We keep losing coating-plant and furnace jobs because we have no large high-vacuum pump of our own. I'd like you to design one: an oil-lubricated, water-cooled turbomolecular pump that stands upright on the floor under the customer's chamber. It joins the chamber by an ISO-K 400 flange and the customer's 30 L/s backing pump by ISO-K 100. That pump holds the outlet at 80 Pa or less. The gas is air, nitrogen or argon, nothing corrosive.

For nitrogen we need at least 3,000 L/s and a compression of 1e8, and it has to get a clean chamber below 5e-6 Pa. It should reach full speed within 20 minutes on our existing converter, which gives three phases at up to 55 V and 1,100 W, watches a thermal contact, and has a six-pin M23 plug. Keep it under 550 mm high, inside a 600 mm square including the outlet, and under 150 kg. Plants run at 5 to 40 C and bake the inlet at 80 C. The heating jacket's connector needs two M4 holes 22 mm apart. Cooling water comes in 10 mm hose: 1 L/min, up to 2 bar and 25 C. The plant's frame holds the pump with four M12 screws in case the rotor seizes. Once run in, it should go 3,000 hours between oil changes, and those must be possible with the pump left under the chamber.

We'd sell about 200 a year, as a middle-priced product, so spend where it buys vacuum or life. We're a normal vacuum-equipment maker: machining, sheet work, welding, balancing and clean assembly, plus suppliers for castings, pressings, forgings, extrusions, mouldings, grinding and surface finishes.

**Design reasoning**

**What the brief comes to**

- Pumping speed: blades between 200 and 400 mm diameter leave 942 cm² open. Nitrogen arrives at about 11.8 L/s per cm², or 11,100 L/s. For 3,000 L/s, the blades must keep 27% of it.
- Air load: 0.1 MPa on a 424 mm bore is 14 kN.
- Heat: if all 1,100 W went into 1 L/min of water, it would warm by 16 K, from 25 to 41 C.
- Stored energy: with an estimated inertia of 0.184 kg m², ½ × 0.184 × 1,414² is 184 kJ at full speed.

**Design decisions**

1. **Blade speed against stored energy.** The rotor is 400 mm across and runs at 13,500 rpm (225 Hz), so its tips move at 283 m/s. At 10,000 rpm they would make 209 m/s. Compression grows roughly exponentially with blade speed, so it would fall from 5e8 to about 3e6. At 16,000 rpm compression would rise, but stress and stored energy would both rise by 40%, and the bearings would wear faster. The rotor is short and wide: I estimate its inertia at 0.184 kg m² about its axis and 0.160 across it. Its tilting whirl is then at 225 × 0.184/0.160 = 259 Hz or more, which stays above the running 225 Hz.

2. **Eleven rows, open at the top and tight at the bottom.** One row of 32 blades at 40° and two of 36 at 30° catch gas. Eight rows of 48 at 20°, only 6 mm high, compress it. With seven, I estimate a compression of 0.8e8, a fifth short of the 1e8 asked. Running gaps at the blades are 1.5 mm, and the stack is 189 mm high.

3. **A bell that reaches down over its upper bearing.** A plain rotor above the bearing housing would have its rim at 370 mm or more above the floor. The bell's rim is at 283 mm. On the same legs, the plain rotor would make the pump at least 596 mm high, over the limit, and it would stand farther above its upper bearing. A bearing at the inlet end would put oil in the high vacuum, so both bearings sit below the hub. The bell is one piece of 7075-T6, since separate discs would add fits that can shift and spoil balance. I estimate 120 MPa at its mouth, against a yield near 500. The tapped balance holes there raise it about threefold locally, to 360 MPa, so fatigue from starts and stops has to be worked out before release. The eighth 20° row raises the inlet by 14 mm. A bell made longer downward instead would have its rim at 269 mm, below the 278 mm where the motor's leads are gathered.

4. **Stators that go in around a finished rotor.** A one-piece rotor needs split stators. Each stage has two halves of 0.8 mm 5052 sheet with the vanes bent up. Nested 6061 rings, bore 403, pass over the rotor and pinch the rims. Steel rings would add about 15 kg and use most of the mass margin. Gas creeps through the splits into the gap behind the rings, so the ring of the fifth stage from the outlet has six 6 mm holes that return it to the blades.

5. **The casing is the clamp.** Its flange stands 1 mm clear of the base. Eight M10 screws at 15 Nm give 15/(0.2 × 0.010) = 7.5 kN each, 60 kN in all, through the stack. If the flange seated on the base, a slightly short stack would be loose. A radial O-ring still seals when the gap varies by a few tenths. The price is a foot ring faced to suit each stack.

6. **Soft bearing seats.** Hybrid 6204 and 6005 bearings sit in pairs of O-rings with 0.15 mm of radial travel, which damps vibration. A 200 N wave spring presses the upper outer ring down. With 19.6 kg (192 N) of rotating mass, the lower bearing carries about 392 N. A shoulder above it stops the rotor from rising if air rushes in.

7. **Oil without an oil pump.** A separate pump needs its own drive and joints. Here the shaft is hollow and a nozzle spins in the sump. Oil enters at 1.5 mm radius and climbs at 4 mm: (5.65² − 2.12²)/(2 × 9.81) gives 1.4 m of head for a 0.25 m lift. A fixed well round the nozzle keeps the sump's oil still. Two 2 mm jets throw oil into the cover's cone, and drillings in the column's wall bring it down to the lower bearing and the sump.

8. **Water that cannot leak into vacuum.** A jacket round the motor would need water seals facing the vacuum. I drill a square loop in the column's flange, below the base, where every plug and seal faces air. The motor stator is shrunk 0.1 mm tight into the 6061 column, and 0.04 remains at 80 C.

9. **Joints that survive heat.** The rotor sits in a 17-4PH collar on a 1:10 taper. There is no keyway, because it would join the oil room to the inlet. Collar and balance ring lie outside the rotor's aluminium spigots, so warming tightens both.

10. **Outlet under the base.** A 104 mm pipe in the casing wall needs 104 mm of shell below the blades. There are 48.5, so casing, foot ring and column would each grow by 56 mm or more. An elbow under the base uses height that the sump needs there anyway. It turns the flow sideways, and its flange clears the floor by 43 mm.

**How the pieces are made at 200 a year**

- Casing, 304: shell rolled, flanges turned, all welded, then faces and bore trued together. The flange blanks allow stock for this, and the shell is rolled from thicker plate.
- Base, 304: turned, drilled and tapped, with blind holes so that no thread leaks.
- Rotor: turned from a forged billet and five-axis milled. Root corners of 2 to 4 mm radius leave room for cutters.
- Stator halves: laser-cut and bent, which saves three press tools.
- Stack rings, collar, balance ring, column, retainer, cover, well and sump: turned, then drilled or milled where needed.
- Shaft, 42CrMo4: turned from hardened and tempered bar, gun-drilled, ground.
- Bearing plate and strainer, 304: laser-cut, the strainer then rolled.
- Elbow: mitred tube and turned flanges, welded.
- Legs, nozzle, slinger, thrust sleeve and water tubes, 304: turned, with flats and slots milled.
- Water block, 304: milled; heater boss, 304: sawn; both drilled and tapped.
- Feet: moulded rubber.
- Bought: bearings, motor stator and cage rotor, 120 C thermal switch, hermetic M23 socket, wave spring, FKM O-rings, sight glass, water fittings, nuts and screws. The rotor's cap screws sit in blind holes in high vacuum, so they are vented.

**Order of assembly**

1. Weld casing and elbow; clean all parts.
2. Plug the column and shrink in the motor stator.
3. Fit legs, column, water parts and socket to the base.
4. Insert the shaft from above, then lower bearing, plate and nozzle from below.
5. Add retainer, slinger, upper bearing, lock nut, spring, sleeve and cover.
6. Join ring and collar to the rotor, draw it onto the taper, and balance it in two planes: balance ring and bell rim.
7. Fit the casing's O-ring and the foot ring. Then, working upward, slide in each pair of stator halves and lower its ring.
8. Lower the casing, tighten evenly and turn the rotor by hand.
9. Fit elbow and filled sump; leak-test.

**Check against the brief**

- 3,000 L/s: estimated 3,500; to be tested.
- Compression 1e8: estimated 5e8; to be tested on the first pump. Without the eighth 20° row I estimate 0.8e8, so those ten rows average 6.2 each (6.2^10 is 0.8e8). At that average the eighth makes it 0.8e8 × 6.2 = 5e8, and a factor of 1.25 would be enough.
- Below 5e-6 Pa: 80/5e8 is 1.6e-7 Pa for nitrogen; outgassing to be tested.
- Continuous running at 80 Pa, also in argon: to be tested.
- Run-up in 20 minutes: 0.184 × 1,414/0.8 Nm is about 5 minutes without gas drag or motor losses; to be tested.
- Converter: met, with a 55 V, 1,100 W motor, thermal switch and six-pin M23 socket, as far as the brief goes; the converter's 230 Hz and pin order have yet to be confirmed.
- Height: met, 509 mm against 550. Plan: met, 521 × 484 mm with the outlet, inside the 600 mm square.
- Mass: met, rated at 130 kg against 150; the pieces sum to about 118.
- Flanges: met, ISO-K 400 and ISO-K 100.
- Jacket connector: met, two M4 holes 22 mm apart.
- Water: hose size met, with at least 5 mm of bore throughout; tightness at 2 bar to be tested. Motor and bearing temperatures on 1 L/min at 25 C aren't shown; they need a heat calculation and a test.
- 5 to 40 C: to be tested, because cold oil only trickles through the nozzle. Its flow at 5 C must be calculated first; if it starves the bearings, the oil must be thinner or the nozzle's mouth wider.
- 80 C bake: the shrink fits hold. The aluminium stack grows about 0.09 mm more than the steel casing, which raises the clamping force; while the casing warms ahead of the stack, the force can fall, and both extremes need a sum. The whole pump is to be tested.
- Seized rotor: four M12 holes are there; their strength and the casing's containment are to be tested.
- Oil change in place: met. Three screws free the sump, which drops 40 mm to clear the nozzle and still has 49 mm below it. The 3,000 hours are to be tested.
- Middle price: not costed.

Still open: the whirl margin is only about 15%, on estimated inertias. The critical speeds also depend on O-ring stiffness and must be calculated with it; if they come too near 225 Hz, the rotor or the O-rings must change.

Trade-offs I accept: a bearing change means rebalancing. The sump has no filler or drain plug, so it must come off for each oil change. The user must vent slowly and shut the water off after stopping.

design.py (build123d, millimetres) builds the pieces and their assembly, and ends with product, the parts list, where each made piece names the folder of its shop programs. Its other words: bodies: what moves as one, the first standing still; joins: how the copies of a body hold; joints: a tree, each at 0 in the pose drawn; springs: their two ends; order: each copy with the way it comes from, and how far; show: about six seconds of the product at work; yearly: how many are made in a year; spec: the ratings, loads, sizes and flows of such a product; harnesses: wires and cables with their ends, holds and runs, cut to length; fills: oil, gas, sand, potting or vacuum in a vessel, not drawn. Part 1 of 2:

FILE: design.py
"""Oil-lubricated, water-cooled turbomolecular pump, DN400: eleven bladed stages at 13,500 rpm."""
from collections import namedtuple
from functools import cache
from itertools import accumulate
from math import cos, pi, radians, sin, tan

from build123d import *


PITCH = {3: 0.5, 4: 0.7, 5: 0.8, 6: 1, 8: 1.25, 10: 1.5, 12: 1.75}
CORE = {3: 2.5, 4: 3.3, 5: 4.2, 6: 5, 8: 6.8, 10: 8.5, 12: 10.2}
CLEAR = {3: 3.4, 4: 4.5, 5: 5.5, 6: 6.6, 8: 9, 10: 11}
CAP = {3: (5.5, 2.5), 4: (7, 3), 5: (8.5, 4), 6: (10, 5), 8: (13, 6), 10: (16, 8)}  # ISO 4762 head and key
PLAY, SLIP = 0.2, 0.08  # off a loose spigot, off a centring one
FLIP, ALONG_X, ALONG_Y = Rot(180, 0, 0), Rot(0, 90, 0), Rot(-90, 0, 0)


def circle(d, count, z, start=0, below=False):
    """Places on a bolt circle; holes and shanks run along each place's -z."""
    return [Rot(0, 0, start + 360 * k / count) * Pos(d / 2, 0, z) * Rot(180 * below, 0, 0) for k in range(count)]


def radial(d, count, z, start=0):
    """Places round a cylinder, with holes toward its axis."""
    return [place * ALONG_X for place in circle(d, count, z, start)]


# Stand
FOOT_D, FOOT_H, PEG_D, PEG_L = 40, 32, 28, 22
LEG_D, LEG_L, LEG_CIRCLE, STUD_M, STUD_L = 38, 148, 400, 12, 15
STUD_RELIEF = (9.4, LEG_L, LEG_L + 3)  # grooves and reliefs: root diameter, from, to
BASE_D, BASE_T = 484, 24
BASE_FLOOR, BASE_H = 38, 42
WATER_ANGLE = -67.5
OUTLET_ANGLE = WATER_ANGLE + 180

# Casing; the inlet is ISO-K 400
INLET_D, INLET_T, INLET_BORE, INLET_LAND, INLET_WIRE, INLET_H = 450, 17, 400, 20, 5, 43.5
LEDGE_D, LEDGE_T = 396, 3  # carries the optional inlet screen, below the centring ring
CLAW_IN, CLAW_OUT, CLAW_DEPTH = 15, 5, 2  # ISO-K claw groove, under the flange's diameter
CASING_D, CASING_WALL, CASING_H, NECK_D, NECK_H = 434, 5, 305, 426, 17
CASING_BORE = CASING_D - 2 * CASING_WALL
FLANGE_T, FLANGE_CIRCLE, WASHER_T = 23, 460, 2
CASING_GAP = 1  # the flange stands clear of the base, so that its screws clamp the stator stack: 60 kN at 15 Nm
BOSS, BOSS_DROP = (13, 24, 38), 78

# Stages, from the outlet up: a rotor row, and the stator's vanes under it
Stage = namedtuple("Stage", "blades angle height root_d thick corner drum_d vanes tilt room")
INLET = Stage(32, 40, 15, 200, 1.6, 4, 168, 32, 30, 15)
MIDDLE = Stage(36, 30, 10, 200, 1.6, 3, 168, 48, 25, 9)
OUTLET = Stage(48, 20, 6, 260, 1.3, 2, 240, 64, 18, 5)
STAGES = 8 * [OUTLET] + 2 * [MIDDLE] + [INLET]
ROTOR_D, TIP_T, GAP = 400, 1, 1.5  # tips run at 283 m/s; spinning loads blade roots with 70 MPa, the bell's mouth with 120
SPACER_BORE, SPACER_D, RIM_D, DRUM_GAP, SPLIT = ROTOR_D + 2 * GAP, 422, 414, 2, 0.2
SHEET_T, SPOKE_W, SLOT_W, WINDOW_R = 0.8, 3, 0.8, 199
NEST, SKIRT, STUB = 2.4, 2, 6
VENT_STAGE, PUMP_OUT_D, PUMP_OUT_Z = 5, 6, 6


def rise(stage):
    return stage.room + stage.height + 2 * GAP


STACK_H = sum(map(rise, STAGES))

# Heights above the floor
Z_BASE = FOOT_H + LEG_L
Z_FLANGE = Z_BASE + BASE_T + CASING_GAP
Z_SHELL = Z_FLANGE + FLANGE_T
Z_TOP = Z_BASE + BASE_T + CASING_H
Z_INLET = Z_TOP - INLET_H
Z_STACK = Z_INLET - STACK_H
Z_STAGES = list(accumulate(map(rise, STAGES[:-1]), initial=Z_STACK))
Z_VENT = Z_STAGES[VENT_STAGE - 1]
FOOT_RING_H = Z_STACK - Z_BASE - BASE_H  # faced to suit each stack, which holds the casing's gap within 0.3
SHELL_H = Z_INLET - STUB - Z_SHELL
NECK = (NECK_D, INLET_H - INLET_T - NECK_H, INLET_H - INLET_T)

# Bearings 6204 and 6005, each in two damping O-rings
BEARING_D, LOWER_D, LOWER_W, UPPER_D, UPPER_W, LOWER_RACE_D, UPPER_RACE_D = 47, 20, 14, 25, 12, 28.6, 32
SEAT_D, SHOULDER_D, DAMPER_D, DAMPER_W, DAMPER_OFF, LOWER_BALL, UPPER_BALL = 47.3, 40, 50.5, 2.5, 3, 8, 6

# Column and motor
COLUMN_D, COLUMN_TOP_D, COLUMN_H, COLUMN_FLANGE_D, COLUMN_FLANGE_T, SPIGOT_H = 124, 123, 186, 160, 36, 4
UNDER_D, LOWER_Z, FUNNEL_Z, FUNNEL_H, MOTOR_Z, REGISTER_D, REGISTER_Z = 74, 46, 63, 3, 91, 106, 166
MOTOR_D, MOTOR_BORE, MOTOR_L, CAGE_BORE, CAGE_RING = 80, 46, 60, 26, 6
WINDING_D, WINDING_L, WINDING_ROOM_D, SWITCH_D, SWITCH_T = 72, 18, 76, 9, 4
STATOR_FIT = 0.1  # 0.04 is left at 80 C
OIL_WAY_D, RETURN_GROOVE, FEED_ANGLE, FEED_Z, FEED_M, FEED_DEPTH = 6, (94, 6, 14), 45, 70, 8, 11
OVERFLOW_D, PLATE_D, PLATE_T, PLATE_CIRCLE, WALL_CIRCLE = 4, 72, 3, 60, 94
LEAD_Z, LEAD_WAY, CLIP_Z, CLIP_R, CLIP_SPOT = 158, (24, 10), 112, 61, 16
Z_COLUMN = Z_BASE - COLUMN_FLANGE_T
Z_MOTOR = Z_COLUMN + MOTOR_Z
LOWER_SHOULDER = LOWER_Z + LOWER_W + 0.1  # the outer ring floats on its dampers
LOWER_DAMPERS = [LOWER_Z + LOWER_W / 2 + off for off in (-DAMPER_OFF, DAMPER_OFF)]

# Socket, earth lug and lead clip
SOCKET_R, SOCKET_D, SOCKET_SEAL, SOCKET_T, SOCKET_BACK, LUG_T = 120, 18, (23.5, 1.5), 3, 6, 0.8
CLIP_BORE, CLIP_W, CLIP_T, CLIP_REACH = 6, 10, 0.6, 9

# Upper bearing retainer, slinger, preload spring, thrust sleeve and oil cover
RETAINER_T, RETAINER_H, TOWER_D, REGISTER_PLAY, WINDING_ROOM_H = 8, 37, 62, 0.03, 5
STANDPIPE_BORE, STANDPIPE_Z, TROUGH, SPOUT_D, SPOUT_Z, SPOUT_L = 31, 13, (34, 46, 9), 5, 11, 10
SLINGER_D, SLINGER_T, SLINGER_SKIRT, UPPER_Z = 42, 3, (36, 2), 17
SPRING_D, SPRING_T, SPRING_WAVES, SPRING_L, SPRING_FREE = 46.5, 0.8, 3, 3, 5
SLEEVE_BORE, SLEEVE_H, SLEEVE_SLOT, SLEEVE_POST_H = 42, 14, 24, 8
COVER_T, COVER_H, COVER_SPIGOT, COVER_BORE, COVER_CONE, COVER_GROOVE = 6, 40, 6, 98, (60, 8), (103, -4.4, -1.7)
UPPER_DAMPERS = [UPPER_Z + UPPER_W / 2 + off for off in (-DAMPER_OFF, DAMPER_OFF)]
Z_RETAINER, Z_COVER = Z_COLUMN + REGISTER_Z, Z_COLUMN + COLUMN_H
Z_UPPER = Z_RETAINER + UPPER_Z
Z_SLEEVE = Z_UPPER + UPPER_W + SPRING_L
CEILING = Z_SLEEVE + SLEEVE_H - Z_COVER

# Shaft, measured from the lower bearing's underside
Z_SHAFT = Z_COLUMN + LOWER_Z
SHAFT_END, SHAFT_D, SHAFT_COLLAR_D, BEARING_FIT, SHRINK_FIT, TAPER_FIT = 0.5, 25, 30, 0.01, 0.03, 0.02
CAGE_FROM = Z_MOTOR - CAGE_RING - Z_SHAFT
CAGE_TO = CAGE_FROM + MOTOR_L + 2 * CAGE_RING
JOURNAL = Z_UPPER - SLINGER_T - Z_SHAFT
LOCK_FROM = JOURNAL + SLINGER_T + UPPER_W
LOCK_TO = LOCK_FROM + 10  # M25 x 1.5
TAPER_D, TAPER_L, TAPER, TAPER_FROM = 22, 36, 1 / 10, LOCK_TO + 5
TAPER_TO = TAPER_FROM + TAPER_L - 1
TAPER_END_D = TAPER_D - TAPER * (TAPER_TO - TAPER_FROM)
NUT_M, FINE, SHAFT_L = 16, 1.5, TAPER_TO + 23
SHAFT_RELIEFS = [(LOWER_D - 0.6, LOWER_W - 2, LOWER_W), (CAGE_BORE - 0.6, CAGE_TO - 2, CAGE_TO),
                 (UPPER_D - 0.6, JOURNAL, JOURNAL + 1.3), (UPPER_D - 2.3, LOCK_FROM - 1.5, LOCK_FROM + 1.5),
                 (NUT_M - 2.3, TAPER_TO, TAPER_TO + 3)]
OIL_BORE, OIL_JET_D, OIL_JET_Z = 8, 2, LOCK_TO + 2
OIL_JET = Pos(0, TAPER_D / 2, OIL_JET_Z) * ALONG_Y
NOZZLE_M, NOZZLE_PITCH, NOZZLE_THREAD, NOZZLE_L, NOZZLE_RELIEF = 12, 1, 12, 82, (10.4, 0, 2.5)
NOZZLE_D, NOZZLE_T, NOZZLE_TUBE_D, MOUTH_D, MOUTH_L = 26, 8, 14, 3, 2.5
PICKUP_D, PICKUP_END = 4.6, -NOZZLE_L - 4
FLATS_AF, FLATS_W, FLATS_Z = 12, 10, -58  # below the column, where a spanner reaches them

# Rotor and taper collar
Z_ROTOR, Z_COLLAR = Z_STACK + OUTLET.room + GAP, Z_SHAFT + TAPER_FROM
ROTOR_H = Z_INLET - GAP - Z_ROTOR
ROTOR_ROWS = [(stage, z + stage.room + GAP - Z_ROTOR) for stage, z in zip(STAGES, Z_STAGES)]
DRUM_STEP = max(z + stage.height for stage, z in ROTOR_ROWS if stage is OUTLET)
BELL_D, BELL_H, CROWN_D, CROWN_Z, WEB_BORE, WEB_T = 192, 25, 96, 85, 38, 20
WEB_Z = Z_COLLAR + TAPER_L - Z_ROTOR
COLLAR_D, CUP_D, CUP_H, COLLAR_CIRCLE, NOSE_D, NOSE_L = 90, 78, 4, 62, 36, 18
LABYRINTH = [(NOSE_D - 4, z, z + 2) for z in (1.5, 6, 10.5)]
SPIGOT_FIT = 0.05  # the steel collar and ring lie outside the rotor's spigots: heat and speed tighten both

# Balance ring
RING_D, RING_BORE, RING_T, RING_CIRCLE, BALANCE_CIRCLE = 155, 86, 10, 128, 108
RING_SEAT_D, RING_RECESS, RING_LIFT = 144, 4, 0.5
ROTOR_TOP = ROTOR_H + RING_LIFT + RING_RECESS
Z_RING = Z_ROTOR + ROTOR_H + RING_LIFT

# Sump; 150 mL of oil reach the upper mark
SUMP_D, SUMP_H = 90, 55
SUMP_BORE, SUMP_DEPTH, SUMP_MOUTH, SUMP_FLANGE_D, SUMP_FLANGE_T = 82, 46, 5, 126, 7
GLASS_M, GLASS_R, GLASS_Z, GLASS_SPOT, PAD_R, PAD_CORNER = 16, 43, -19.5, 23, 35, 9
LEVEL_MARKS = [(SUMP_D - 0.6, GLASS_Z + off, GLASS_Z + off + 0.7) for off in (0, 4.5)]
STRAINER_D, STRAINER_T, STRAINER_H, SLITS, SLIT, SLIT_Z = 45.7, 0.5, 37, 36, (0.5, 20), 15
WELL_D, WELL_BORE, WELL_H, WELL_FLOOR, ROOF_D, ROOF_Z = 24, 18, 45, 8, 50, STRAINER_H + 0.5
STEM_D, STEM_L, THROAT_D, WELL_INLET_D = 10, 6, 6.2, 5

# Water block, with two G1/4 ports
BLOCK_R, BLOCK_L, BLOCK_W, BLOCK_H = 169, 28, 72, 42
PORT_Y, PORT_DROP, G14, G14_PITCH, G14_CORE, G14_L = 11, 26, 13.16, 1.337, 11.8, 10
WATER_D, TUBE_D, TUBE_DROP, TUBE_FROM, TUBE_SEAT = 5, 10, 8, 67, 8
LOOP_R, LOOP_MOUTH, LOOP_SPOT, LOOP_Z = 46, 60, (11, 12), COLUMN_FLANGE_T - TUBE_DROP
PLUG_M, PLUG_PITCH, PLUG_DEPTH, BLOCK_SINK, TUBE_SPOT, TUBE_LEAD = 8, 1, 10, (11, 7), (13, 2.5), 11.4
TUBE_L = BLOCK_R - BLOCK_L / 2 + TUBE_SEAT - TUBE_FROM - 2 * PLAY
TUBE_GROOVES = [(7.7, z, z + 2) for z in (2.5, TUBE_L - 4.5)]

# Outlet elbow, ending in ISO-K 100
OUTLET_D, OUTLET_T, OUTLET_RECESS, OUTLET_WIRE = 130, 12, (102, 4.5), 3
PIPE_D, PIPE_BORE, PIPE_SOCKET, PIPE_PLAY = 104, 100, 4, 0.5
ELBOW_R, ELBOW_DROP, ELBOW_REACH, ELBOW_FLANGE_D, ELBOW_FLANGE_T = 154, 72, 125, 146, 12
DOWN_PIPE_L = ELBOW_DROP - ELBOW_FLANGE_T + PIPE_SOCKET
SIDE_PIPE_L = ELBOW_REACH - OUTLET_T + PIPE_SOCKET

# The casing seal's groove, face seals' recesses (bore, outside, depth), and the O-rings (bore, cord)
CASING_GROOVE, CASING_LEAD = (CASING_BORE - 8.2, BASE_T + 5.5, BASE_T + 11.7), 3
COLUMN_SEAL, SUMP_SEAL, ELBOW_SEAL = (COLUMN_D, COLUMN_D + 9.2, 2.7), (86, 94, 2.3), (107, 116.4, 2.7)
O_RINGS = {"Casing seal": (414, 5.3), "Column seal": (COLUMN_D, 3.5), "Elbow seal": (ELBOW_SEAL[0], 3.5), "Sump seal": (85, 3),
           "Socket seal": (SOCKET_D, 2), "Cover seal": (102, 2), "Damper ring": (46.5, 2), "Tube seal": (7.5, 1.5)}

# A2 cap screws (thread, length). Those in the spindle, the balance screws and the oil plugs are set in thread locker
SCREWS = {"Casing screw": (10, 40), "Ring screw": (8, 20), "Collar screw": (8, 30), "Column screw": (6, 45),
          "Block screw": (6, 45), "Sump screw": (6, 20), "Elbow screw": (6, 20), "Retainer screw": (5, 16),
          "Cover screw": (4, 12), "Plate screw": (4, 12), "Earth screw": (4, 8), "Clip screw": (4, 8), "Socket screw": (3, 10)}
VENTED, VENT_D = ("Ring screw", "Collar screw"), 2  # their blind holes lie in high vacuum
BALANCE_M, BALANCE_L, LOCK_WASHER_T, ROTOR_WASHER_T, ROTOR_NUT_H, LOCK_NUT_H = 6, 6, 0.8, 3, 16, 7
FITTING_L, GLASS_L, PLUG_L = 8, 8, 8

# Sub-assemblies' frames
WATER = Rot(0, 0, WATER_ANGLE)
ELBOW = Rot(0, 0, OUTLET_ANGLE) * Pos(ELBOW_R, 0, 0)
BLOCK = WATER * Pos(BLOCK_R, 0, 0)
OUTLET_FACE = Pos(0, 0, Z_BASE) * ELBOW * Pos(ELBOW_REACH, 0, -ELBOW_DROP) * ALONG_X

# Hole patterns, on the face where the tapped or drilled hole begins
LEG_HOLES = circle(LEG_CIRCLE, 4, 0, WATER_ANGLE + 45, below=True)
ANCHOR_HOLES = [place for turn in (75, 105) for place in circle(LEG_CIRCLE, 2, 0, WATER_ANGLE + turn, below=True)]
CASING_HOLES = circle(FLANGE_CIRCLE, 8, 0)
COLUMN_HOLES = circle(148, 8, 0, 22.5, below=True)
ELBOW_HOLES = circle(130, 2, 0, 60, below=True) + circle(130, 2, 0, 120, below=True)
BLOCK_HOLES = [Pos(0, y, 0) * FLIP for y in (-27, 27)]
BOSS_HOLES = [Pos(BOSS[0], 0, z) * ALONG_X for z in (-11, 11)]
PUMP_OUTS = radial(SPACER_D, 6, PUMP_OUT_Z)
SUMP_HOLES = circle(112, 3, 0, 60, below=True)
PLATE_HOLES, OVERFLOWS = [circle(PLATE_CIRCLE, 3, 0, start, below=True) for start in (75, 15)]
FEED_WAYS, RETURN_WAYS = [circle(WALL_CIRCLE, 2, 0, FEED_ANGLE + turn) for turn in (0, 90)]
FEEDS = radial(COLUMN_D, 2, FEED_Z, FEED_ANGLE)
SPOUTS, WELL_INLET = radial(TOWER_D, 4, SPOUT_Z, FEED_ANGLE), radial(WELL_D, 1, 3.5)
# The cooling loop's five drillings, as (mouth, depth)
LOOP = [(Rot(0, 0, side) * Pos(LOOP_MOUTH, y, LOOP_Z) * ALONG_X, LOOP_MOUTH - end + 4) for side, y, end in
        [(0, LOOP_R, -LOOP_R), (0, -LOOP_R, -LOOP_R), (90, LOOP_R, -LOOP_R), (90, -LOOP_R, PORT_Y), (270, LOOP_R, PORT_Y)]]
LOOP_MOUTHS = [mouth for mouth, _ in LOOP]
BLOCK_RISERS = [Pos(0, y, -BLOCK_H) * FLIP for y in (-PORT_Y, PORT_Y)]
PORTS = [Pos(BLOCK_L / 2, y, -PORT_DROP) * ALONG_X for y in (-PORT_Y, PORT_Y)]
TUBE_SEATS = [Pos(COLUMN_FLANGE_D / 2, y, LOOP_Z) * ALONG_X for y in (-PORT_Y, PORT_Y)]
BLOCK_SEATS = [Pos(-BLOCK_L / 2, y, -TUBE_DROP) * ALONG_X * FLIP for y in (-PORT_Y, PORT_Y)]
SOCKET, EARTH = WATER * Pos(0, -SOCKET_R, 0) * FLIP, WATER * Pos(-40, -SOCKET_R, BASE_FLOOR)
SOCKET_HOLES, SOCKET_PINS = circle(32, 4, 0, 45), circle(9, 6, 0)
LEAD_EXIT, CLIP = [Pos(0, -r, z) * Rot(90, 0, 0) for r, z in ((WINDING_D / 2, LEAD_Z), (CLIP_R, CLIP_Z))]
LEADS, SWITCH = LEAD_EXIT * Pos(5, 0, 0), LEAD_EXIT * Pos(-6, 0, 0)
RETAINER_HOLES = circle(WALL_CIRCLE, 4, 0, 22.5)
COVER_HOLES = circle(115, 4, 0, 45)
COLLAR_HOLES = circle(COLLAR_CIRCLE, 6, 0, 30)
RING_HOLES = circle(RING_CIRCLE, 8, 0, 22.5)
BALANCE_HOLES = circle(BALANCE_CIRCLE, 8, 0)
LOWER_BALANCE_HOLES = circle(216, 12, 0, below=True)  # the second trim plane, in the bell's rim
GLASS = Pos(0, GLASS_R, GLASS_Z) * ALONG_Y


def up(z, places):
    """The same pattern at another height."""
    return [Pos(0, 0, z) * place for place in places]


def out(distance, places):
    """The same pattern, backed off along each hole's axis."""
    return [place * Pos(0, 0, distance) for place in places]


def damper_grooves(middles):
    return [(DAMPER_D, z - DAMPER_W / 2, z + DAMPER_W / 2) for z in middles]


# Features

def turned(*corners, mode=Mode.ADD):
    """Revolves a half section; a corner is (diameter, z) or (diameter, z, chamfer)."""
    with BuildSketch(Plane.XZ) as half:
        Polygon([(d / 2, z) for d, z, *_ in corners], align=None)
        for d, z, size in (corner for corner in corners if len(corner) == 3):
            chamfer(half.vertices().sort_by_distance((d / 2, z, 0))[0], size)
    revolve(half.sketch, Axis.Z, mode=mode)


def ring(bore, d, low, high, mode=Mode.ADD):
    turned((bore, low), (d, low), (d, high), (bore, high), mode=mode)


def grooves(rows, open_to):
    for root, low, high in rows:
        ring(root, open_to, low, high, Mode.SUBTRACT)


def holes(places, d, depth):
    with Locations(places):
        Cylinder(d / 2, depth, align=(Align.CENTER, Align.CENTER, Align.MAX), mode=Mode.SUBTRACT)


def drilled(places, d, depth):
    """Holes that end in the drill's point."""
    holes(places, d, depth)
    with Locations(out(-depth, places)):
        Cone(0, d / 2, 0.3 * d, align=(Align.CENTER, Align.CENTER, Align.MAX), mode=Mode.SUBTRACT)


def countersunk(places, d):
    with Locations(places):
        Cone(0, d / 2, d / 2, align=(Align.CENTER, Align.CENTER, Align.MAX), mode=Mode.SUBTRACT)


def tapped(places, m, depth):
    holes(places, m, depth)
    holes(places, CORE[m], depth + 2 * PITCH[m])


def hexagon(across, low, high, mode=Mode.ADD):
    with BuildSketch(Plane.XY.offset(low)) as outline:
        RegularPolygon(across / 2, 6, major_radius=False)
    extrude(outline.sketch, high - low, mode=mode)


def iso_k_grooves(d, back, thick, wire):
    """The claws' groove in the back face, and the groove for a collar flange's wire ring."""
    ring(d - CLAW_IN, d - CLAW_OUT, back, back + CLAW_DEPTH, Mode.SUBTRACT)
    with Locations((0, 0, back + thick / 2)):
        Torus(d / 2, wire / 2, mode=Mode.SUBTRACT)


# Stand and casing

def make_foot():
    with BuildPart() as foot:
        turned((0, 0), (FOOT_D, 0), (FOOT_D - 1, FOOT_H), (0, FOOT_H))
        fillet(foot.edges().filter_by(GeomType.CIRCLE), 3)
        turned((0, FOOT_H - PEG_L), (PEG_D - 0.8, FOOT_H - PEG_L), (PEG_D - 0.2, FOOT_H), (0, FOOT_H),
               mode=Mode.SUBTRACT)  # grips the leg's peg
    return foot.part


def make_leg():
    with BuildPart() as leg:
        turned((0, -PEG_L), (PEG_D, -PEG_L, 1.5), (PEG_D, 0), (LEG_D, 0, 0.5), (LEG_D, LEG_L, 0.5),
               (STUD_M, LEG_L), (STUD_M, LEG_L + STUD_L, 1.2), (0, LEG_L + STUD_L))
        grooves([STUD_RELIEF], LEG_D)
    return leg.part


# The four M12 anchor holes take brackets from the plant's frame, which hold the torque of a rotor crash
BASE_TAPS = [(up(BASE_T, CASING_HOLES), 10, 16), (LEG_HOLES + ANCHOR_HOLES, STUD_M, STUD_L + 3),
             ([WATER * place for place in COLUMN_HOLES] + [ELBOW * place for place in ELBOW_HOLES]
              + [BLOCK * place for place in BLOCK_HOLES], 6, 15),
             ([EARTH], 4, 10), ([SOCKET * place for place in SOCKET_HOLES], 3, 8)]


def make_base():
    with BuildPart() as base:
        turned((COLUMN_D, 0), (BASE_D, 0, 1), (BASE_D, BASE_T, 0.5), (CASING_BORE - PLAY, BASE_T),
               (CASING_BORE - PLAY, BASE_H - NEST, 0.5), (RIM_D - PLAY, BASE_H - NEST), (RIM_D - PLAY, BASE_H, 0.4),
               (SPACER_BORE, BASE_H), (SPACER_BORE, BASE_FLOOR), (COLUMN_D, BASE_FLOOR, 0.5))
        grooves([CASING_GROOVE], BASE_D)
        holes([SOCKET], SOCKET_D, BASE_FLOOR)
        holes([SOCKET], *SOCKET_SEAL)
        ring(*COLUMN_SEAL, 0, Mode.SUBTRACT)
        holes([ELBOW * FLIP], PIPE_BORE, BASE_H)  # exhaust
        inner, outer, depth = ELBOW_SEAL
        with BuildSketch(ELBOW):
            Circle(outer / 2)
            Circle(inner / 2, mode=Mode.SUBTRACT)
        extrude(amount=depth, mode=Mode.SUBTRACT)
        for row in BASE_TAPS:
            tapped(*row)
    return base.part


def casing_flange_blank(stock=0):
    """Stock is what stays on the face and in the bore until the casing is welded."""
    with BuildPart() as blank:
        turned((CASING_BORE - stock, CASING_LEAD + stock), (CASING_BORE + CASING_LEAD + stock, -stock),
               (BASE_D, -stock, 0.5 + stock), (BASE_D, FLANGE_T, 1.5), (CASING_BORE - stock, FLANGE_T))
    return blank.part


def make_casing_flange():
    with BuildPart() as flange:
        add(casing_flange_blank())
        holes(up(FLANGE_T, CASING_HOLES), CLEAR[10], FLANGE_T)
    return flange.part


def make_shell():
    """Rolled from thicker plate, and bored with the flanges after welding."""
    with BuildPart() as shell:
        ring(CASING_BORE, CASING_D, 0, SHELL_H)
    return shell.part


def inlet_flange_blank(stock=0):
    """Stock is what stays on the sealing face, shoulder and register until the casing is welded."""
    (_, neck, back), register, top, ledge = NECK, SPACER_D + PLAY - stock, INLET_H + stock, INLET_H - INLET_LAND
    with BuildPart() as blank:
        turned((register, -STUB, 0.8 + stock / 2), (CASING_D, -STUB), (CASING_D, neck), (NECK_D, neck), (NECK_D, back),
               (INLET_D, back), (INLET_D, top, 1 + stock), (INLET_BORE, top, 0.5 + stock), (INLET_BORE, ledge + LEDGE_T),
               (LEDGE_D, ledge + LEDGE_T), (LEDGE_D, ledge), (SPACER_BORE, ledge), (SPACER_BORE, -stock), (register, -stock))
    return blank.part


def make_inlet_flange():
    """z = 0 is the shoulder that bears on the stator stack."""
    with BuildPart() as flange:
        add(inlet_flange_blank())
        iso_k_grooves(INLET_D, INLET_H - INLET_T, INLET_T, INLET_WIRE)
    return flange.part


BOSS_TAPS = (BOSS_HOLES, 4, 8)


def make_heater_boss():
    with BuildPart() as boss:
        Box(*BOSS, align=(Align.MIN, Align.CENTER, Align.CENTER))
        tapped(*BOSS_TAPS)  # for a bake-out jacket's connector
    return boss.part


# Pumping stack

def vane_bend(stage):
    """The length of sheet in a vane's bend, whose inside radius is one thickness."""
    return radians(stage.tilt) * 1.38 * SHEET_T


def vane_window(stage):
    """The opening from the spoke along x to the next one."""
    root, spread = stage.root_d / 2, tan(2 * pi / stage.vanes)
    return [(root, SPOKE_W), (WINDOW_R, SPOKE_W), (WINDOW_R, WINDOW_R * spread), (root, root * spread)]


def vane_outline(stage):
    """A vane beyond its bend: it fills its window, as far as the room between the rotor's rows allows."""
    inner, outer, spread = stage.root_d / 2 + SLOT_W, WINDOW_R - SLOT_W, tan(2 * pi / stage.vanes)
    lost, tilt = SPOKE_W + vane_bend(stage) + SLOT_W, radians(stage.tilt)
    widest = (stage.room - SHEET_T * (2 - cos(tilt))) / sin(tilt)
    return [(inner, 0), (outer, 0), (outer, widest), ((widest + lost) / spread, widest), (inner, inner * spread - lost)]


def make_stator(stage):
    """Half a ring of sheet, with a vane bent up from each spoke."""
    hinge = Axis((0, SPOKE_W, 2 * SHEET_T), (1, 0, 0))
    slope = Plane(Pos(hinge.position) * Rot(stage.tilt, 0, 0) * Pos(0, 0, -2 * SHEET_T))
    with BuildPart() as vane:
        with BuildSketch(slope):
            Polygon(vane_outline(stage), align=None)
        extrude(amount=SHEET_T)
        revolve(vane.faces().sort_by(Axis.Y)[0], -hinge, stage.tilt)
    with BuildPart() as stator:
        with BuildSketch():
            Circle((RIM_D - PLAY) / 2)
            Circle(stage.drum_d / 2 + DRUM_GAP, mode=Mode.SUBTRACT)
            with PolarLocations(0, stage.vanes // 2, 0, 180):
                Polygon(vane_window(stage), align=None, mode=Mode.SUBTRACT)
        extrude(amount=SHEET_T)
        split(bisect_by=Plane.ZX.offset(SPLIT / 2))
        with PolarLocations(0, stage.vanes // 2, 0, 180):
            add(vane.part)
    return stator.part


def make_stack_ring(rim, height):
    """Its recess pinches a stator's rim on the ring below, and its skirt centres on that ring's step."""
    with BuildPart() as spacer:
        turned((RIM_D, -SKIRT), (SPACER_D, -SKIRT), (SPACER_D, height - NEST), (RIM_D - PLAY, height - NEST),
               (RIM_D - PLAY, height, 0.4), (SPACER_BORE, height), (SPACER_BORE, rim), (RIM_D, rim))
    return spacer.part


def make_inlet_stator():
    return make_stator(INLET)


def make_middle_stator():
    return make_stator(MIDDLE)


def make_outlet_stator():
    return make_stator(OUTLET)


def make_inlet_spacer():
    return make_stack_ring(SHEET_T, rise(INLET))


def make_middle_spacer():
    return make_stack_ring(SHEET_T, rise(MIDDLE))


def make_outlet_spacer():
    return make_stack_ring(SHEET_T, rise(OUTLET))


def make_vent_spacer():
    """Its holes pump out the gap behind the stack, and return the gas that creeps up there to the blades, far below the inlet."""
    with BuildPart() as spacer:
        add(make_outlet_spacer())
        holes(PUMP_OUTS, PUMP_OUT_D, SPACER_D - SPACER_BORE)
    return spacer.part


def make_bottom_spacer():
    return make_stack_ring(0, FOOT_RING_H)


def blade_gap(stage):
    """The slanted channel between two blades, which thin toward their tips and fall toward +y."""
    root, tip = stage.root_d / 2, RIM_D / 2
    spread = tan(pi / stage.blades) * sin(radians(stage.angle))
    inner, outer = root * spread - stage.thick / 2, tip * spread - TIP_T / 2
    with BuildPart() as gap:
        with BuildSketch(Plane.XZ.rotated((-stage.angle, 0, 0))) as section:
            Polygon((root, -inner), (tip, -outer), (tip, outer), (root, inner), align=None)
            fillet(section.vertices(), stage.corner)
        extrude(amount=(stage.height / 2 + outer) / sin(radians(stage.angle)), both=True)
    return gap.part


@cache
def blade_row(stage):
    gap = Pos(0, 0, stage.height / 2) * blade_gap(stage)
    with BuildPart() as row:
        ring(stage.drum_d, ROTOR_D, 0, stage.height)
        with PolarLocations(0, stage.blades):
            add(gap, mode=Mode.SUBTRACT)
    return row.part


ROTOR_BELL = [(BELL_D, 0), (BELL_D, BELL_H), (CROWN_D, CROWN_Z), (CROWN_D, WEB_Z + CUP_H + 1),
              (CUP_D + SPIGOT_FIT, WEB_Z + CUP_H + 1), (CUP_D + SPIGOT_FIT, WEB_Z)]
ROTOR_RECESS = [(WEB_BORE, WEB_Z), (WEB_BORE, WEB_Z + WEB_T), (RING_BORE, WEB_Z + WEB_T), (RING_BORE, ROTOR_TOP)]
RING_SPIGOT = [(RING_SEAT_D + SPIGOT_FIT, ROTOR_TOP), (RING_SEAT_D + SPIGOT_FIT, ROTOR_H)]
ROTOR_TAPS = [(up(ROTOR_TOP, RING_HOLES), 8, 16), (LOWER_BALANCE_HOLES, BALANCE_M, 10)]


def make_rotor():
    """A bell with all eleven rows, in one piece; z = 0 is its rim. It is short and wide, so that its tilting
    whirl (259 Hz or more) stays above the running 225 Hz."""
    with BuildPart() as rotor:
        turned(*ROTOR_BELL, *ROTOR_RECESS, *RING_SPIGOT, (INLET.drum_d, ROTOR_H), (INLET.drum_d, DRUM_STEP),
               (OUTLET.drum_d, DRUM_STEP), (OUTLET.drum_d, 0))
        holes(up(WEB_Z + WEB_T, COLLAR_HOLES), CLEAR[8], WEB_T)
        for row in ROTOR_TAPS:
            tapped(*row)
        add([Pos(0, 0, z) * blade_row(stage) for stage, z in ROTOR_ROWS])
    return rotor.part


def make_balance_ring():
    with BuildPart() as trim:
        turned((RING_BORE, RING_RECESS), (RING_SEAT_D, RING_RECESS), (RING_SEAT_D, 0, 0.5),
               (RING_D, 0), (RING_D, RING_T, 1), (RING_BORE, RING_T, 1))
        holes(up(RING_T, RING_HOLES), CLEAR[8], RING_T)
        holes(up(RING_T, BALANCE_HOLES), BALANCE_M, RING_T)  # tapped for balance screws
    return trim.part


COLLAR_TAPS = (up(TAPER_L, COLLAR_HOLES), 8, 11.5)


def make_taper_collar():
    """The rotor stands in its cup, and its grooved nose is the labyrinth in the oil cover. The taper holds 100 Nm,
    and has no keyway, since it parts the oil room from the inlet."""
    bore, top = TAPER_D - TAPER_FIT, TAPER_L + CUP_H  # the nut draws it 0.2 down the taper
    with BuildPart() as collar:
        turned((bore, 0), (NOSE_D, 0), (NOSE_D, NOSE_L), (COLLAR_D, NOSE_L, 1), (COLLAR_D, top, 0.5), (CUP_D, top, 0.5),
               (CUP_D, TAPER_L), (bore - TAPER * TAPER_L, TAPER_L))
        grooves(LABYRINTH, COLLAR_D)
        tapped(*COLLAR_TAPS)
    return collar.part


# Spindle

def shaft_blank(stock=0):
    """The outline; stock is what the lathe leaves on the ground diameters, and half of it stays on the bearings' shoulders."""
    lower, upper = LOWER_D + BEARING_FIT + stock, UPPER_D + BEARING_FIT + stock
    cage, taper, low, high = CAGE_BORE + SHRINK_FIT + stock, TAPER_D + stock, LOWER_W - stock / 2, JOURNAL + stock / 2
    with BuildPart() as blank:
        turned((0, SHAFT_END), (lower, SHAFT_END, 0.5 + stock / 2), (lower, low), (SHAFT_D, low),
               (SHAFT_D, CAGE_FROM - 2), (cage, CAGE_FROM + 2 * stock), (cage, CAGE_TO), (SHAFT_COLLAR_D, CAGE_TO),
               (SHAFT_COLLAR_D, high), (upper, high), (upper, LOCK_FROM - 1), (UPPER_D, LOCK_FROM + 1),
               (UPPER_D, LOCK_TO, 1), (taper, LOCK_TO), (taper, TAPER_FROM), (TAPER_END_D + stock, TAPER_TO),
               (NUT_M, TAPER_TO), (NUT_M, SHAFT_L, 1), (0, SHAFT_L))
    return blank.part


def make_shaft():
    with BuildPart() as shaft:
        add(shaft_blank())
        grooves(SHAFT_RELIEFS, SHAFT_COLLAR_D)
        holes([FLIP], OIL_BORE, OIL_JET_Z + OIL_JET_D)
        holes([FLIP], NOZZLE_M, NOZZLE_THREAD + 2)
        holes([FLIP], NOZZLE_M - NOZZLE_PITCH, NOZZLE_THREAD + 5)
        holes([OIL_JET], OIL_JET_D, TAPER_D)
    return shaft.part


def make_oil_nozzle():
    """Its slim tip dips through the well's floor into still oil, and its mouth meters about 1.3 mL/s when warm. Behind it
    the bore widens, which gives 1.4 m of head for a lift of 0.25. Its collar clamps the inner ring."""
    with BuildPart() as nozzle:
        turned((MOUTH_D, PICKUP_END), (PICKUP_D, PICKUP_END), (PICKUP_D, -NOZZLE_L),
               (NOZZLE_TUBE_D, -NOZZLE_L, 0.5), (NOZZLE_TUBE_D, -NOZZLE_T), (NOZZLE_D, -NOZZLE_T, 0.5),
               (NOZZLE_D, 0), (NOZZLE_M, 0), (NOZZLE_M, NOZZLE_THREAD, 0.7), (MOUTH_D, NOZZLE_THREAD))
        drilled([Pos(0, 0, NOZZLE_THREAD)], OIL_BORE, NOZZLE_THREAD + NOZZLE_L - MOUTH_L)
        grooves([NOZZLE_RELIEF], NOZZLE_D)
        with Locations(circle(FLATS_AF, 2, FLATS_Z)):
            Box(NOZZLE_D, NOZZLE_D, FLATS_W, align=(Align.MIN, Align.CENTER, Align.CENTER), mode=Mode.SUBTRACT)
    return nozzle.part


def make_slinger():
    """Clamped under the upper inner ring, it throws that bearing's oil into the retainer's trough."""
    skirt_bore, drop = SLINGER_SKIRT
    with BuildPart() as slinger:
        turned((UPPER_D + SLIP / 2, 0), (skirt_bore, 0), (skirt_bore, -drop), (SLINGER_D, -drop), (SLINGER_D, 0.5),
               (UPPER_RACE_D, SLINGER_T - 1), (UPPER_RACE_D, SLINGER_T), (UPPER_D + SLIP / 2, SLINGER_T))
    return slinger.part


RETAINER_TAPS, COVER_TAPS = (up(REGISTER_Z, RETAINER_HOLES), 5, 10), (up(COLUMN_H, COVER_HOLES), 4, 8)
SUMP_TAPS, PLATE_TAPS, CLIP_TAP = (SUMP_HOLES, 6, 15), (up(LOWER_Z, PLATE_HOLES), 4, 11), ([CLIP], 4, 8)
OIL_WAYS = [(up(REGISTER_Z, FEED_WAYS), REGISTER_Z - FEED_Z), (up(REGISTER_Z, RETURN_WAYS), REGISTER_Z - RETURN_GROOVE[1] - 2)]
FEED_L = (COLUMN_D - WINDING_ROOM_D) / 2 + 1


def make_column():
    """z = 0 is the flange's underside, on which the sump seals. The stator is shrunk in, and its heat flows down
    to the water in the flange; every water joint faces the air."""
    rim, floor = COLUMN_FLANGE_D / 2, COLUMN_FLANGE_T + BASE_FLOOR + 2
    with BuildPart() as column:
        turned((UNDER_D, -SPIGOT_H), (SUMP_BORE - PLAY, -SPIGOT_H, 0.5), (SUMP_BORE - PLAY, 0), (COLUMN_FLANGE_D, 0, 0.5),
               (COLUMN_FLANGE_D, COLUMN_FLANGE_T, 0.5), (COLUMN_D - SLIP, COLUMN_FLANGE_T), (COLUMN_D - SLIP, floor),
               (COLUMN_TOP_D, floor + 2), (COLUMN_TOP_D, COLUMN_H, 0.5), (REGISTER_D + 1, COLUMN_H), (REGISTER_D, COLUMN_H - 1.4),
               (REGISTER_D, REGISTER_Z), (MOTOR_D - STATOR_FIT, REGISTER_Z, 0.5), (MOTOR_D - STATOR_FIT, MOTOR_Z),
               (WINDING_ROOM_D, MOTOR_Z), (WINDING_ROOM_D, FUNNEL_Z + FUNNEL_H), (SHOULDER_D, FUNNEL_Z),
               (SHOULDER_D, LOWER_SHOULDER), (SEAT_D, LOWER_SHOULDER), (SEAT_D, LOWER_Z, 0.5), (UNDER_D, LOWER_Z))
        grooves([*damper_grooves(LOWER_DAMPERS), RETURN_GROOVE], 0)
        holes(COLUMN_HOLES, CLEAR[6], COLUMN_FLANGE_T)
        # Oil comes down inside the wall: two ways feed the funnel over the lower bearing, two return to the sump
        for places, depth in OIL_WAYS:
            drilled(places, OIL_WAY_D, depth)
        holes(FEEDS, CORE[FEED_M], FEED_L)
        holes(FEEDS, FEED_M, FEED_DEPTH)
        holes(up(LOWER_Z, OVERFLOWS), OVERFLOW_D, FEED_Z - LOWER_Z)
        # Water: tube seats, cross holes and the plugged loop
        holes(TUBE_SEATS, *TUBE_SPOT)
        countersunk(out(-TUBE_SPOT[1], TUBE_SEATS), TUBE_LEAD)
        holes(TUBE_SEATS, TUBE_D, rim - TUBE_FROM)
        holes(TUBE_SEATS, WATER_D, rim - LOOP_R)
        holes(out(LOOP_SPOT[1], LOOP_MOUTHS), *LOOP_SPOT)
        holes(LOOP_MOUTHS, PLUG_M, PLUG_DEPTH)
        for mouth, depth in LOOP:
            holes([mouth], PLUG_M - PLUG_PITCH, depth)
        # The leads' way out, through which the dry motor room also breathes, and their clip's seat
        with BuildSketch(LEAD_EXIT):
            SlotOverall(*LEAD_WAY)
        extrude(amount=COLUMN_D / 2, mode=Mode.SUBTRACT)
        holes(out(1, [CLIP]), CLIP_SPOT, 1)
        for row in (RETAINER_TAPS, COVER_TAPS, SUMP_TAPS, PLATE_TAPS, CLIP_TAP):
            tapped(*row)
    return column.part


def make_retainer():
    """It centres in the column, and its flange is the floor of the oil's gutter. A standpipe keeps the trough's oil
    from the motor, and four spouts lead it to the gutter."""
    pilot = REGISTER_D - REGISTER_PLAY  # turned to suit its column's gauged register
    with BuildPart() as retainer:
        turned((WINDING_ROOM_D, 0), (pilot, 0, 0.5), (pilot, RETAINER_T), (TOWER_D, RETAINER_T), (TOWER_D, RETAINER_H, 3),
               (SEAT_D, RETAINER_H, 0.5), (SEAT_D, STANDPIPE_Z), (STANDPIPE_BORE, STANDPIPE_Z),
               (STANDPIPE_BORE, WINDING_ROOM_H), (WINDING_ROOM_D, WINDING_ROOM_H))
        grooves(damper_grooves(UPPER_DAMPERS), 0)
        ring(*TROUGH, STANDPIPE_Z, Mode.SUBTRACT)
        drilled(SPOUTS, SPOUT_D, SPOUT_L)
        holes(up(RETAINER_T, FEED_WAYS + RETURN_WAYS), OIL_WAY_D, RETAINER_T)
        holes(up(RETAINER_T, RETAINER_HOLES), CLEAR[5], RETAINER_T)
    return retainer.part


def make_thrust_sleeve():
    """It stands between the spring and the cover. Its four posts catch a quarter of the jets' oil for the upper bearing."""
    with BuildPart() as sleeve:
        ring(SLEEVE_BORE, BEARING_D, 0, SLEEVE_H)
        with Locations((0, 0, SLEEVE_H)), PolarLocations(0, 2, 0, 180):
            Box(2 * BEARING_D, SLEEVE_SLOT, 2 * SLEEVE_POST_H, mode=Mode.SUBTRACT)
    return sleeve.part


def make_oil_cover():
    """Its cone catches the oil that leaves the shaft, and its spigot drips it into the gutter, below the joint."""
    (cone_d, cone_z), wall = COVER_CONE, REGISTER_D - COVER_BORE
    with BuildPart() as cover:
        turned((COVER_BORE, -COVER_SPIGOT), (REGISTER_D - SLIP, -COVER_SPIGOT, 0.5), (REGISTER_D - SLIP, 0), (COLUMN_TOP_D, 0),
               (COLUMN_TOP_D, COVER_T), (REGISTER_D, COVER_T), (REGISTER_D, cone_z + wall), (cone_d + wall, COVER_H),
               (NOSE_D + 1, COVER_H), (NOSE_D + 1, CEILING), (cone_d, CEILING), (COVER_BORE, cone_z))
        grooves([COVER_GROOVE], COLUMN_D)
        holes(up(COVER_T, COVER_HOLES), CLEAR[4], COVER_T)
    return cover.part


def make_bearing_plate():
    with BuildPart() as plate:
        ring(SHOULDER_D, PLATE_D, 0, PLATE_T)
        holes(PLATE_HOLES, CLEAR[4], PLATE_T)
        holes(OVERFLOWS, OVERFLOW_D, PLATE_T)
    return plate.part


# Underneath

def sump_room():
    """The sump's inside in plan: a flat pad thickens the wall for the sight glass."""
    with BuildSketch() as room:
        Circle(SUMP_BORE / 2)
        split(bisect_by=Plane.XZ.offset(-PAD_R))
        fillet(room.vertices().group_by(Axis.Y)[-1], PAD_CORNER)
    return room.sketch


def make_sump():
    with BuildPart() as sump:
        turned((0, -SUMP_H), (SUMP_D, -SUMP_H, 2.5), (SUMP_D, -SUMP_FLANGE_T), (SUMP_FLANGE_D, -SUMP_FLANGE_T, 0.5),
               (SUMP_FLANGE_D, 0, 0.5), (SUMP_BORE, 0), (SUMP_BORE, -SUMP_MOUTH), (0, -SUMP_MOUTH))
        extrude(sump_room(), SUMP_DEPTH, dir=(0, 0, -1), mode=Mode.SUBTRACT)
        holes([Pos(0, 0, -SUMP_DEPTH)], STEM_D, STEM_L + 1)
        ring(*SUMP_SEAL[:2], -SUMP_SEAL[2], 0, Mode.SUBTRACT)
        grooves(LEVEL_MARKS, SUMP_FLANGE_D)
        holes(out(SUMP_FLANGE_T, SUMP_HOLES), CLEAR[6], SUMP_FLANGE_T)
        holes(out(3, [GLASS]), GLASS_SPOT, 3)
        holes([GLASS], GLASS_M, GLASS_R - PAD_R)
    return sump.part


def make_oil_well():
    """It stands round the nozzle, so that the sump's oil stays still; the throat in its floor runs close round the nozzle's tip.
    Its roof holds the strainer, and sheds the returning oil outside it."""
    stem, spigot = STEM_D + SHRINK_FIT, STRAINER_D - 2 * (STRAINER_T + PLAY)
    with BuildPart() as well:
        turned((THROAT_D, -STEM_L), (stem, -STEM_L, 0.5), (stem, 0), (WELL_D, 0), (WELL_D, ROOF_Z - 3.5),
               (spigot, ROOF_Z - 3.5, 0.5), (spigot, ROOF_Z), (ROOF_D, ROOF_Z), (ROOF_D, ROOF_Z + 1.5),
               (WELL_BORE + 2, WELL_H), (WELL_BORE, WELL_H), (WELL_BORE, WELL_FLOOR), (THROAT_D, WELL_FLOOR))
        holes(WELL_INLET, WELL_INLET_D, WELL_D)
    return well.part


def make_strainer():
    with BuildPart() as strainer:
        ring(STRAINER_D - 2 * STRAINER_T, STRAINER_D, 0, STRAINER_H)
        with Locations(circle(STRAINER_D, SLITS, SLIT_Z, 180 / SLITS)):
            Box(4 * STRAINER_T, *SLIT, mode=Mode.SUBTRACT)
    return strainer.part


def make_water_block():
    with BuildPart() as block:
        Box(BLOCK_L, BLOCK_W, BLOCK_H, align=(Align.CENTER, Align.CENTER, Align.MAX))
        holes(PORTS, G14, G14_L)
        holes(PORTS, G14_CORE, BLOCK_L / 2)
        drilled(BLOCK_RISERS, PLUG_M - PLUG_PITCH, BLOCK_H - TUBE_DROP + 3)
        holes(BLOCK_RISERS, PLUG_M, PLUG_DEPTH)
        countersunk(BLOCK_SEATS, TUBE_LEAD)
        holes(BLOCK_SEATS, TUBE_D, TUBE_SEAT)
        holes(BLOCK_SEATS, WATER_D, BLOCK_L / 2)
        holes(out(BLOCK_H, BLOCK_HOLES), CLEAR[6], BLOCK_H)
        holes(out(BLOCK_H, BLOCK_HOLES), *BLOCK_SINK)
    return block.part


def make_water_tube():
    with BuildPart() as tube:
        turned((WATER_D, 0), (TUBE_D - SLIP, 0, 0.5), (TUBE_D - SLIP, TUBE_L, 0.5), (WATER_D, TUBE_L))
        grooves(TUBE_GROOVES, TUBE_D)
    return tube.part


def make_elbow_flange():
    socket = PIPE_SOCKET - ELBOW_FLANGE_T
    with BuildPart() as flange:
        turned((PIPE_BORE, 0), (PIPE_BORE, socket), (PIPE_D + PIPE_PLAY, socket), (PIPE_D + PIPE_PLAY, -ELBOW_FLANGE_T),
               (ELBOW_FLANGE_D, -ELBOW_FLANGE_T, 0.5), (ELBOW_FLANGE_D, 0, 0.5))
        holes(out(ELBOW_FLANGE_T, ELBOW_HOLES), CLEAR[6], ELBOW_FLANGE_T)
    return flange.part


def make_mitred_pipe(length):
    """Square at z = 0; the mitre crosses the axis at the given length, and its long side is +x."""
    with BuildPart() as pipe:
        ring(PIPE_BORE, PIPE_D, 0, length + PIPE_D)
        split(bisect_by=Plane((0, 0, length), z_dir=(1, 0, -1)))
    return pipe.part


def make_down_pipe():
    return make_mitred_pipe(DOWN_PIPE_L)


def make_side_pipe():
    return make_mitred_pipe(SIDE_PIPE_L)


def make_outlet_flange():
    (recess, depth), socket = OUTLET_RECESS, PIPE_SOCKET - OUTLET_T
    with BuildPart() as flange:
        turned((recess, 0), (recess, -depth), (PIPE_BORE, -depth), (PIPE_BORE, socket), (PIPE_D + PIPE_PLAY, socket),
               (PIPE_D + PIPE_PLAY, -OUTLET_T), (OUTLET_D, -OUTLET_T, 0.5), (OUTLET_D, 0, 0.5))
        iso_k_grooves(OUTLET_D, -OUTLET_T, OUTLET_T, OUTLET_WIRE)
    return flange.part


# Bought parts

def make_plain(bore, d, height):
    with BuildPart() as plain:
        ring(bore, d, 0, height)
    return plain.part


def make_screw(name):
    m, length = SCREWS[name]
    head, key = CAP[m]
    with BuildPart() as screw:
        turned((0, -length), (m, -length, m / 12), (m, 0), (head, 0), (head, m, m / 10), (0, m))
        hexagon(key, 0.45 * m, m, Mode.SUBTRACT)
        if name in VENTED:
            Hole(VENT_D / 2)
    return screw.part


def make_set_screw(m, length):
    with BuildPart() as screw:
        turned((0, -length), (m, -length, 0.6), (m, 0), (0, 0))
        hexagon(m / 2, -0.4 * length, 0, Mode.SUBTRACT)
    return screw.part


def make_o_ring(name):
    bore, cord = O_RINGS[name]
    with BuildPart() as seal:
        Torus((bore + cord) / 2, cord / 2)  # at its free size, though it sits stretched and squeezed
    return seal.part


def make_rotor_nut():
    with BuildPart() as nut:
        hexagon(24, 0, ROTOR_NUT_H)
        Hole(NUT_M / 2)
    return nut.part


def make_lock_nut():
    with BuildPart() as nut:
        turned((UPPER_D, 0), (32, 0), (38, 2), (38, LOCK_NUT_H), (UPPER_D, LOCK_NUT_H))
        with PolarLocations(19, 4):
            Box(4, 5, 2 * LOCK_NUT_H, mode=Mode.SUBTRACT)
    return nut.part


def make_preload_spring():
    """A gap-type wave spring, with its crests a little into the sleeve and the upper outer ring. It presses that ring down,
    adding to the rotor's weight."""
    swing, middle = (SPRING_L - SPRING_T) / 2 + PLAY, (SPRING_D + SHOULDER_D) / 4
    path = [Rot(0, 0, turn) * Pos(middle, 0, SPRING_L / 2 + swing * sin(radians(SPRING_WAVES * turn))) for turn in range(10, 360, 10)]
    with BuildPart() as spring:
        with BuildSketch(*[place * ALONG_Y for place in path]):
            Rectangle((SPRING_D - SHOULDER_D) / 2, SPRING_T)
        loft()
    return spring.part


def make_inner_ring(bore, land, width, ball):
    with BuildPart() as inner:
        ring(bore, land, 0, width)
        with Locations((0, 0, width / 2)):
            Torus((land + SHOULDER_D) / 4, (ball + SLIP) / 2, mode=Mode.SUBTRACT)
    return inner.part


def make_outer_ring(land, width, ball):
    with BuildPart() as outer:
        ring(SHOULDER_D, BEARING_D, 0, width)
        with Locations(circle((land + SHOULDER_D) / 2, 9, width / 2)):
            Sphere(ball / 2)  # the balls go round at 0.4 of the speed, in a cage
    return outer.part


def make_motor_stator():
    with BuildPart() as stator:
        ring(MOTOR_BORE, MOTOR_D, 0, MOTOR_L)
        ring(MOTOR_BORE + 4, WINDING_D, -WINDING_L, MOTOR_L + WINDING_L)
        holes(up(-MOTOR_Z, [SWITCH]), SWITCH_D + PLAY, SWITCH_T)  # the switch's bed in the end turns
    return stator.part


def make_socket():
    with BuildPart() as socket:
        with BuildSketch() as flange:
            RectangleRounded(28, 28, 2.5)
        extrude(flange.sketch, SOCKET_T)
        turned((0, -SOCKET_BACK), (SOCKET_D - PLAY, -SOCKET_BACK), (SOCKET_D - PLAY, 0),
               (23, 0), (23, 20, 1), (19, 20), (19, 6), (0, 6))
        with Locations(up(11, SOCKET_PINS)):
            Cylinder(1, 10)
        holes(up(SOCKET_T, SOCKET_HOLES), CLEAR[3], SOCKET_T)
    return socket.part

def make_lead_clip():
    with BuildPart() as clip:
        with BuildSketch(Plane.XZ):
            with Locations((-CLIP_W / 2, 0)):
                Rectangle(CLIP_REACH + CLIP_W / 2, 2 * CLIP_T, align=Align.MIN)
            with Locations((CLIP_REACH, CLIP_BORE / 2 + CLIP_T)):
                Circle(CLIP_BORE / 2 + CLIP_T)
                Circle(CLIP_BORE / 2, mode=Mode.SUBTRACT)
        extrude(amount=CLIP_W / 2, both=True)
        Hole(CLEAR[4] / 2)
    return clip.part


def make_fitting():
    with BuildPart() as fitting:
        hexagon(17, 0, 6)
        turned((0, 0), (20, 0, 1.4), (20, 6, 1.4), (0, 6), mode=Mode.INTERSECT)
        turned((0, -FITTING_L), (G14, -FITTING_L, 0.8), (G14, 0), (16.8, 0), (16.8, 18, 0.8), (0, 18))
        holes([Pos(0, 0, 18)], 12, 6)
        holes([Pos(0, 0, 18)], 10, 16)
        Hole(3.5)
    return fitting.part


def make_release_collar():
    with BuildPart() as collar:
        turned((10, 12), (12, 12), (12, 19.5), (17, 19.5), (17, 22, 0.5), (10, 22, 0.5))
    return collar.part


def make_sight_glass():
    with BuildPart() as glass:
        hexagon(20, 0, 7.5)
        ring(0, 22, 0, 7.5, Mode.INTERSECT)
        turned((0, -GLASS_L), (GLASS_M, -GLASS_L), (GLASS_M, 0), (22, 0), (22, 2), (0, 2))
        holes([Pos(0, 0, 7.5)], 11, 2)
    return glass.part


def level(z):
    """On the pump's axis, with x toward the water block."""
    return Pos(0, 0, z) * WATER


def rows(kind):
    """The heights at which the stages of one kind begin."""
    return [z for stage, z in zip(STAGES, Z_STAGES) if stage is kind]


BASE, COLUMN = Pos(0, 0, Z_BASE), level(Z_COLUMN)
TUBES = [COLUMN * seat * Pos(0, 0, TUBE_FROM + PLAY - COLUMN_FLANGE_D / 2) for seat in TUBE_SEATS]
RING_SEATS = [level(Z_RING + RING_T) * place for place in RING_HOLES]
COLLAR_SEATS = [level(Z_COLLAR + TAPER_L + WEB_T) * place for place in COLLAR_HOLES]
TRIMS = up(ROTOR_TOP + BALANCE_L, BALANCE_HOLES[:2]) + LOWER_BALANCE_HOLES[7:8]  # as the balancing of each pump asks
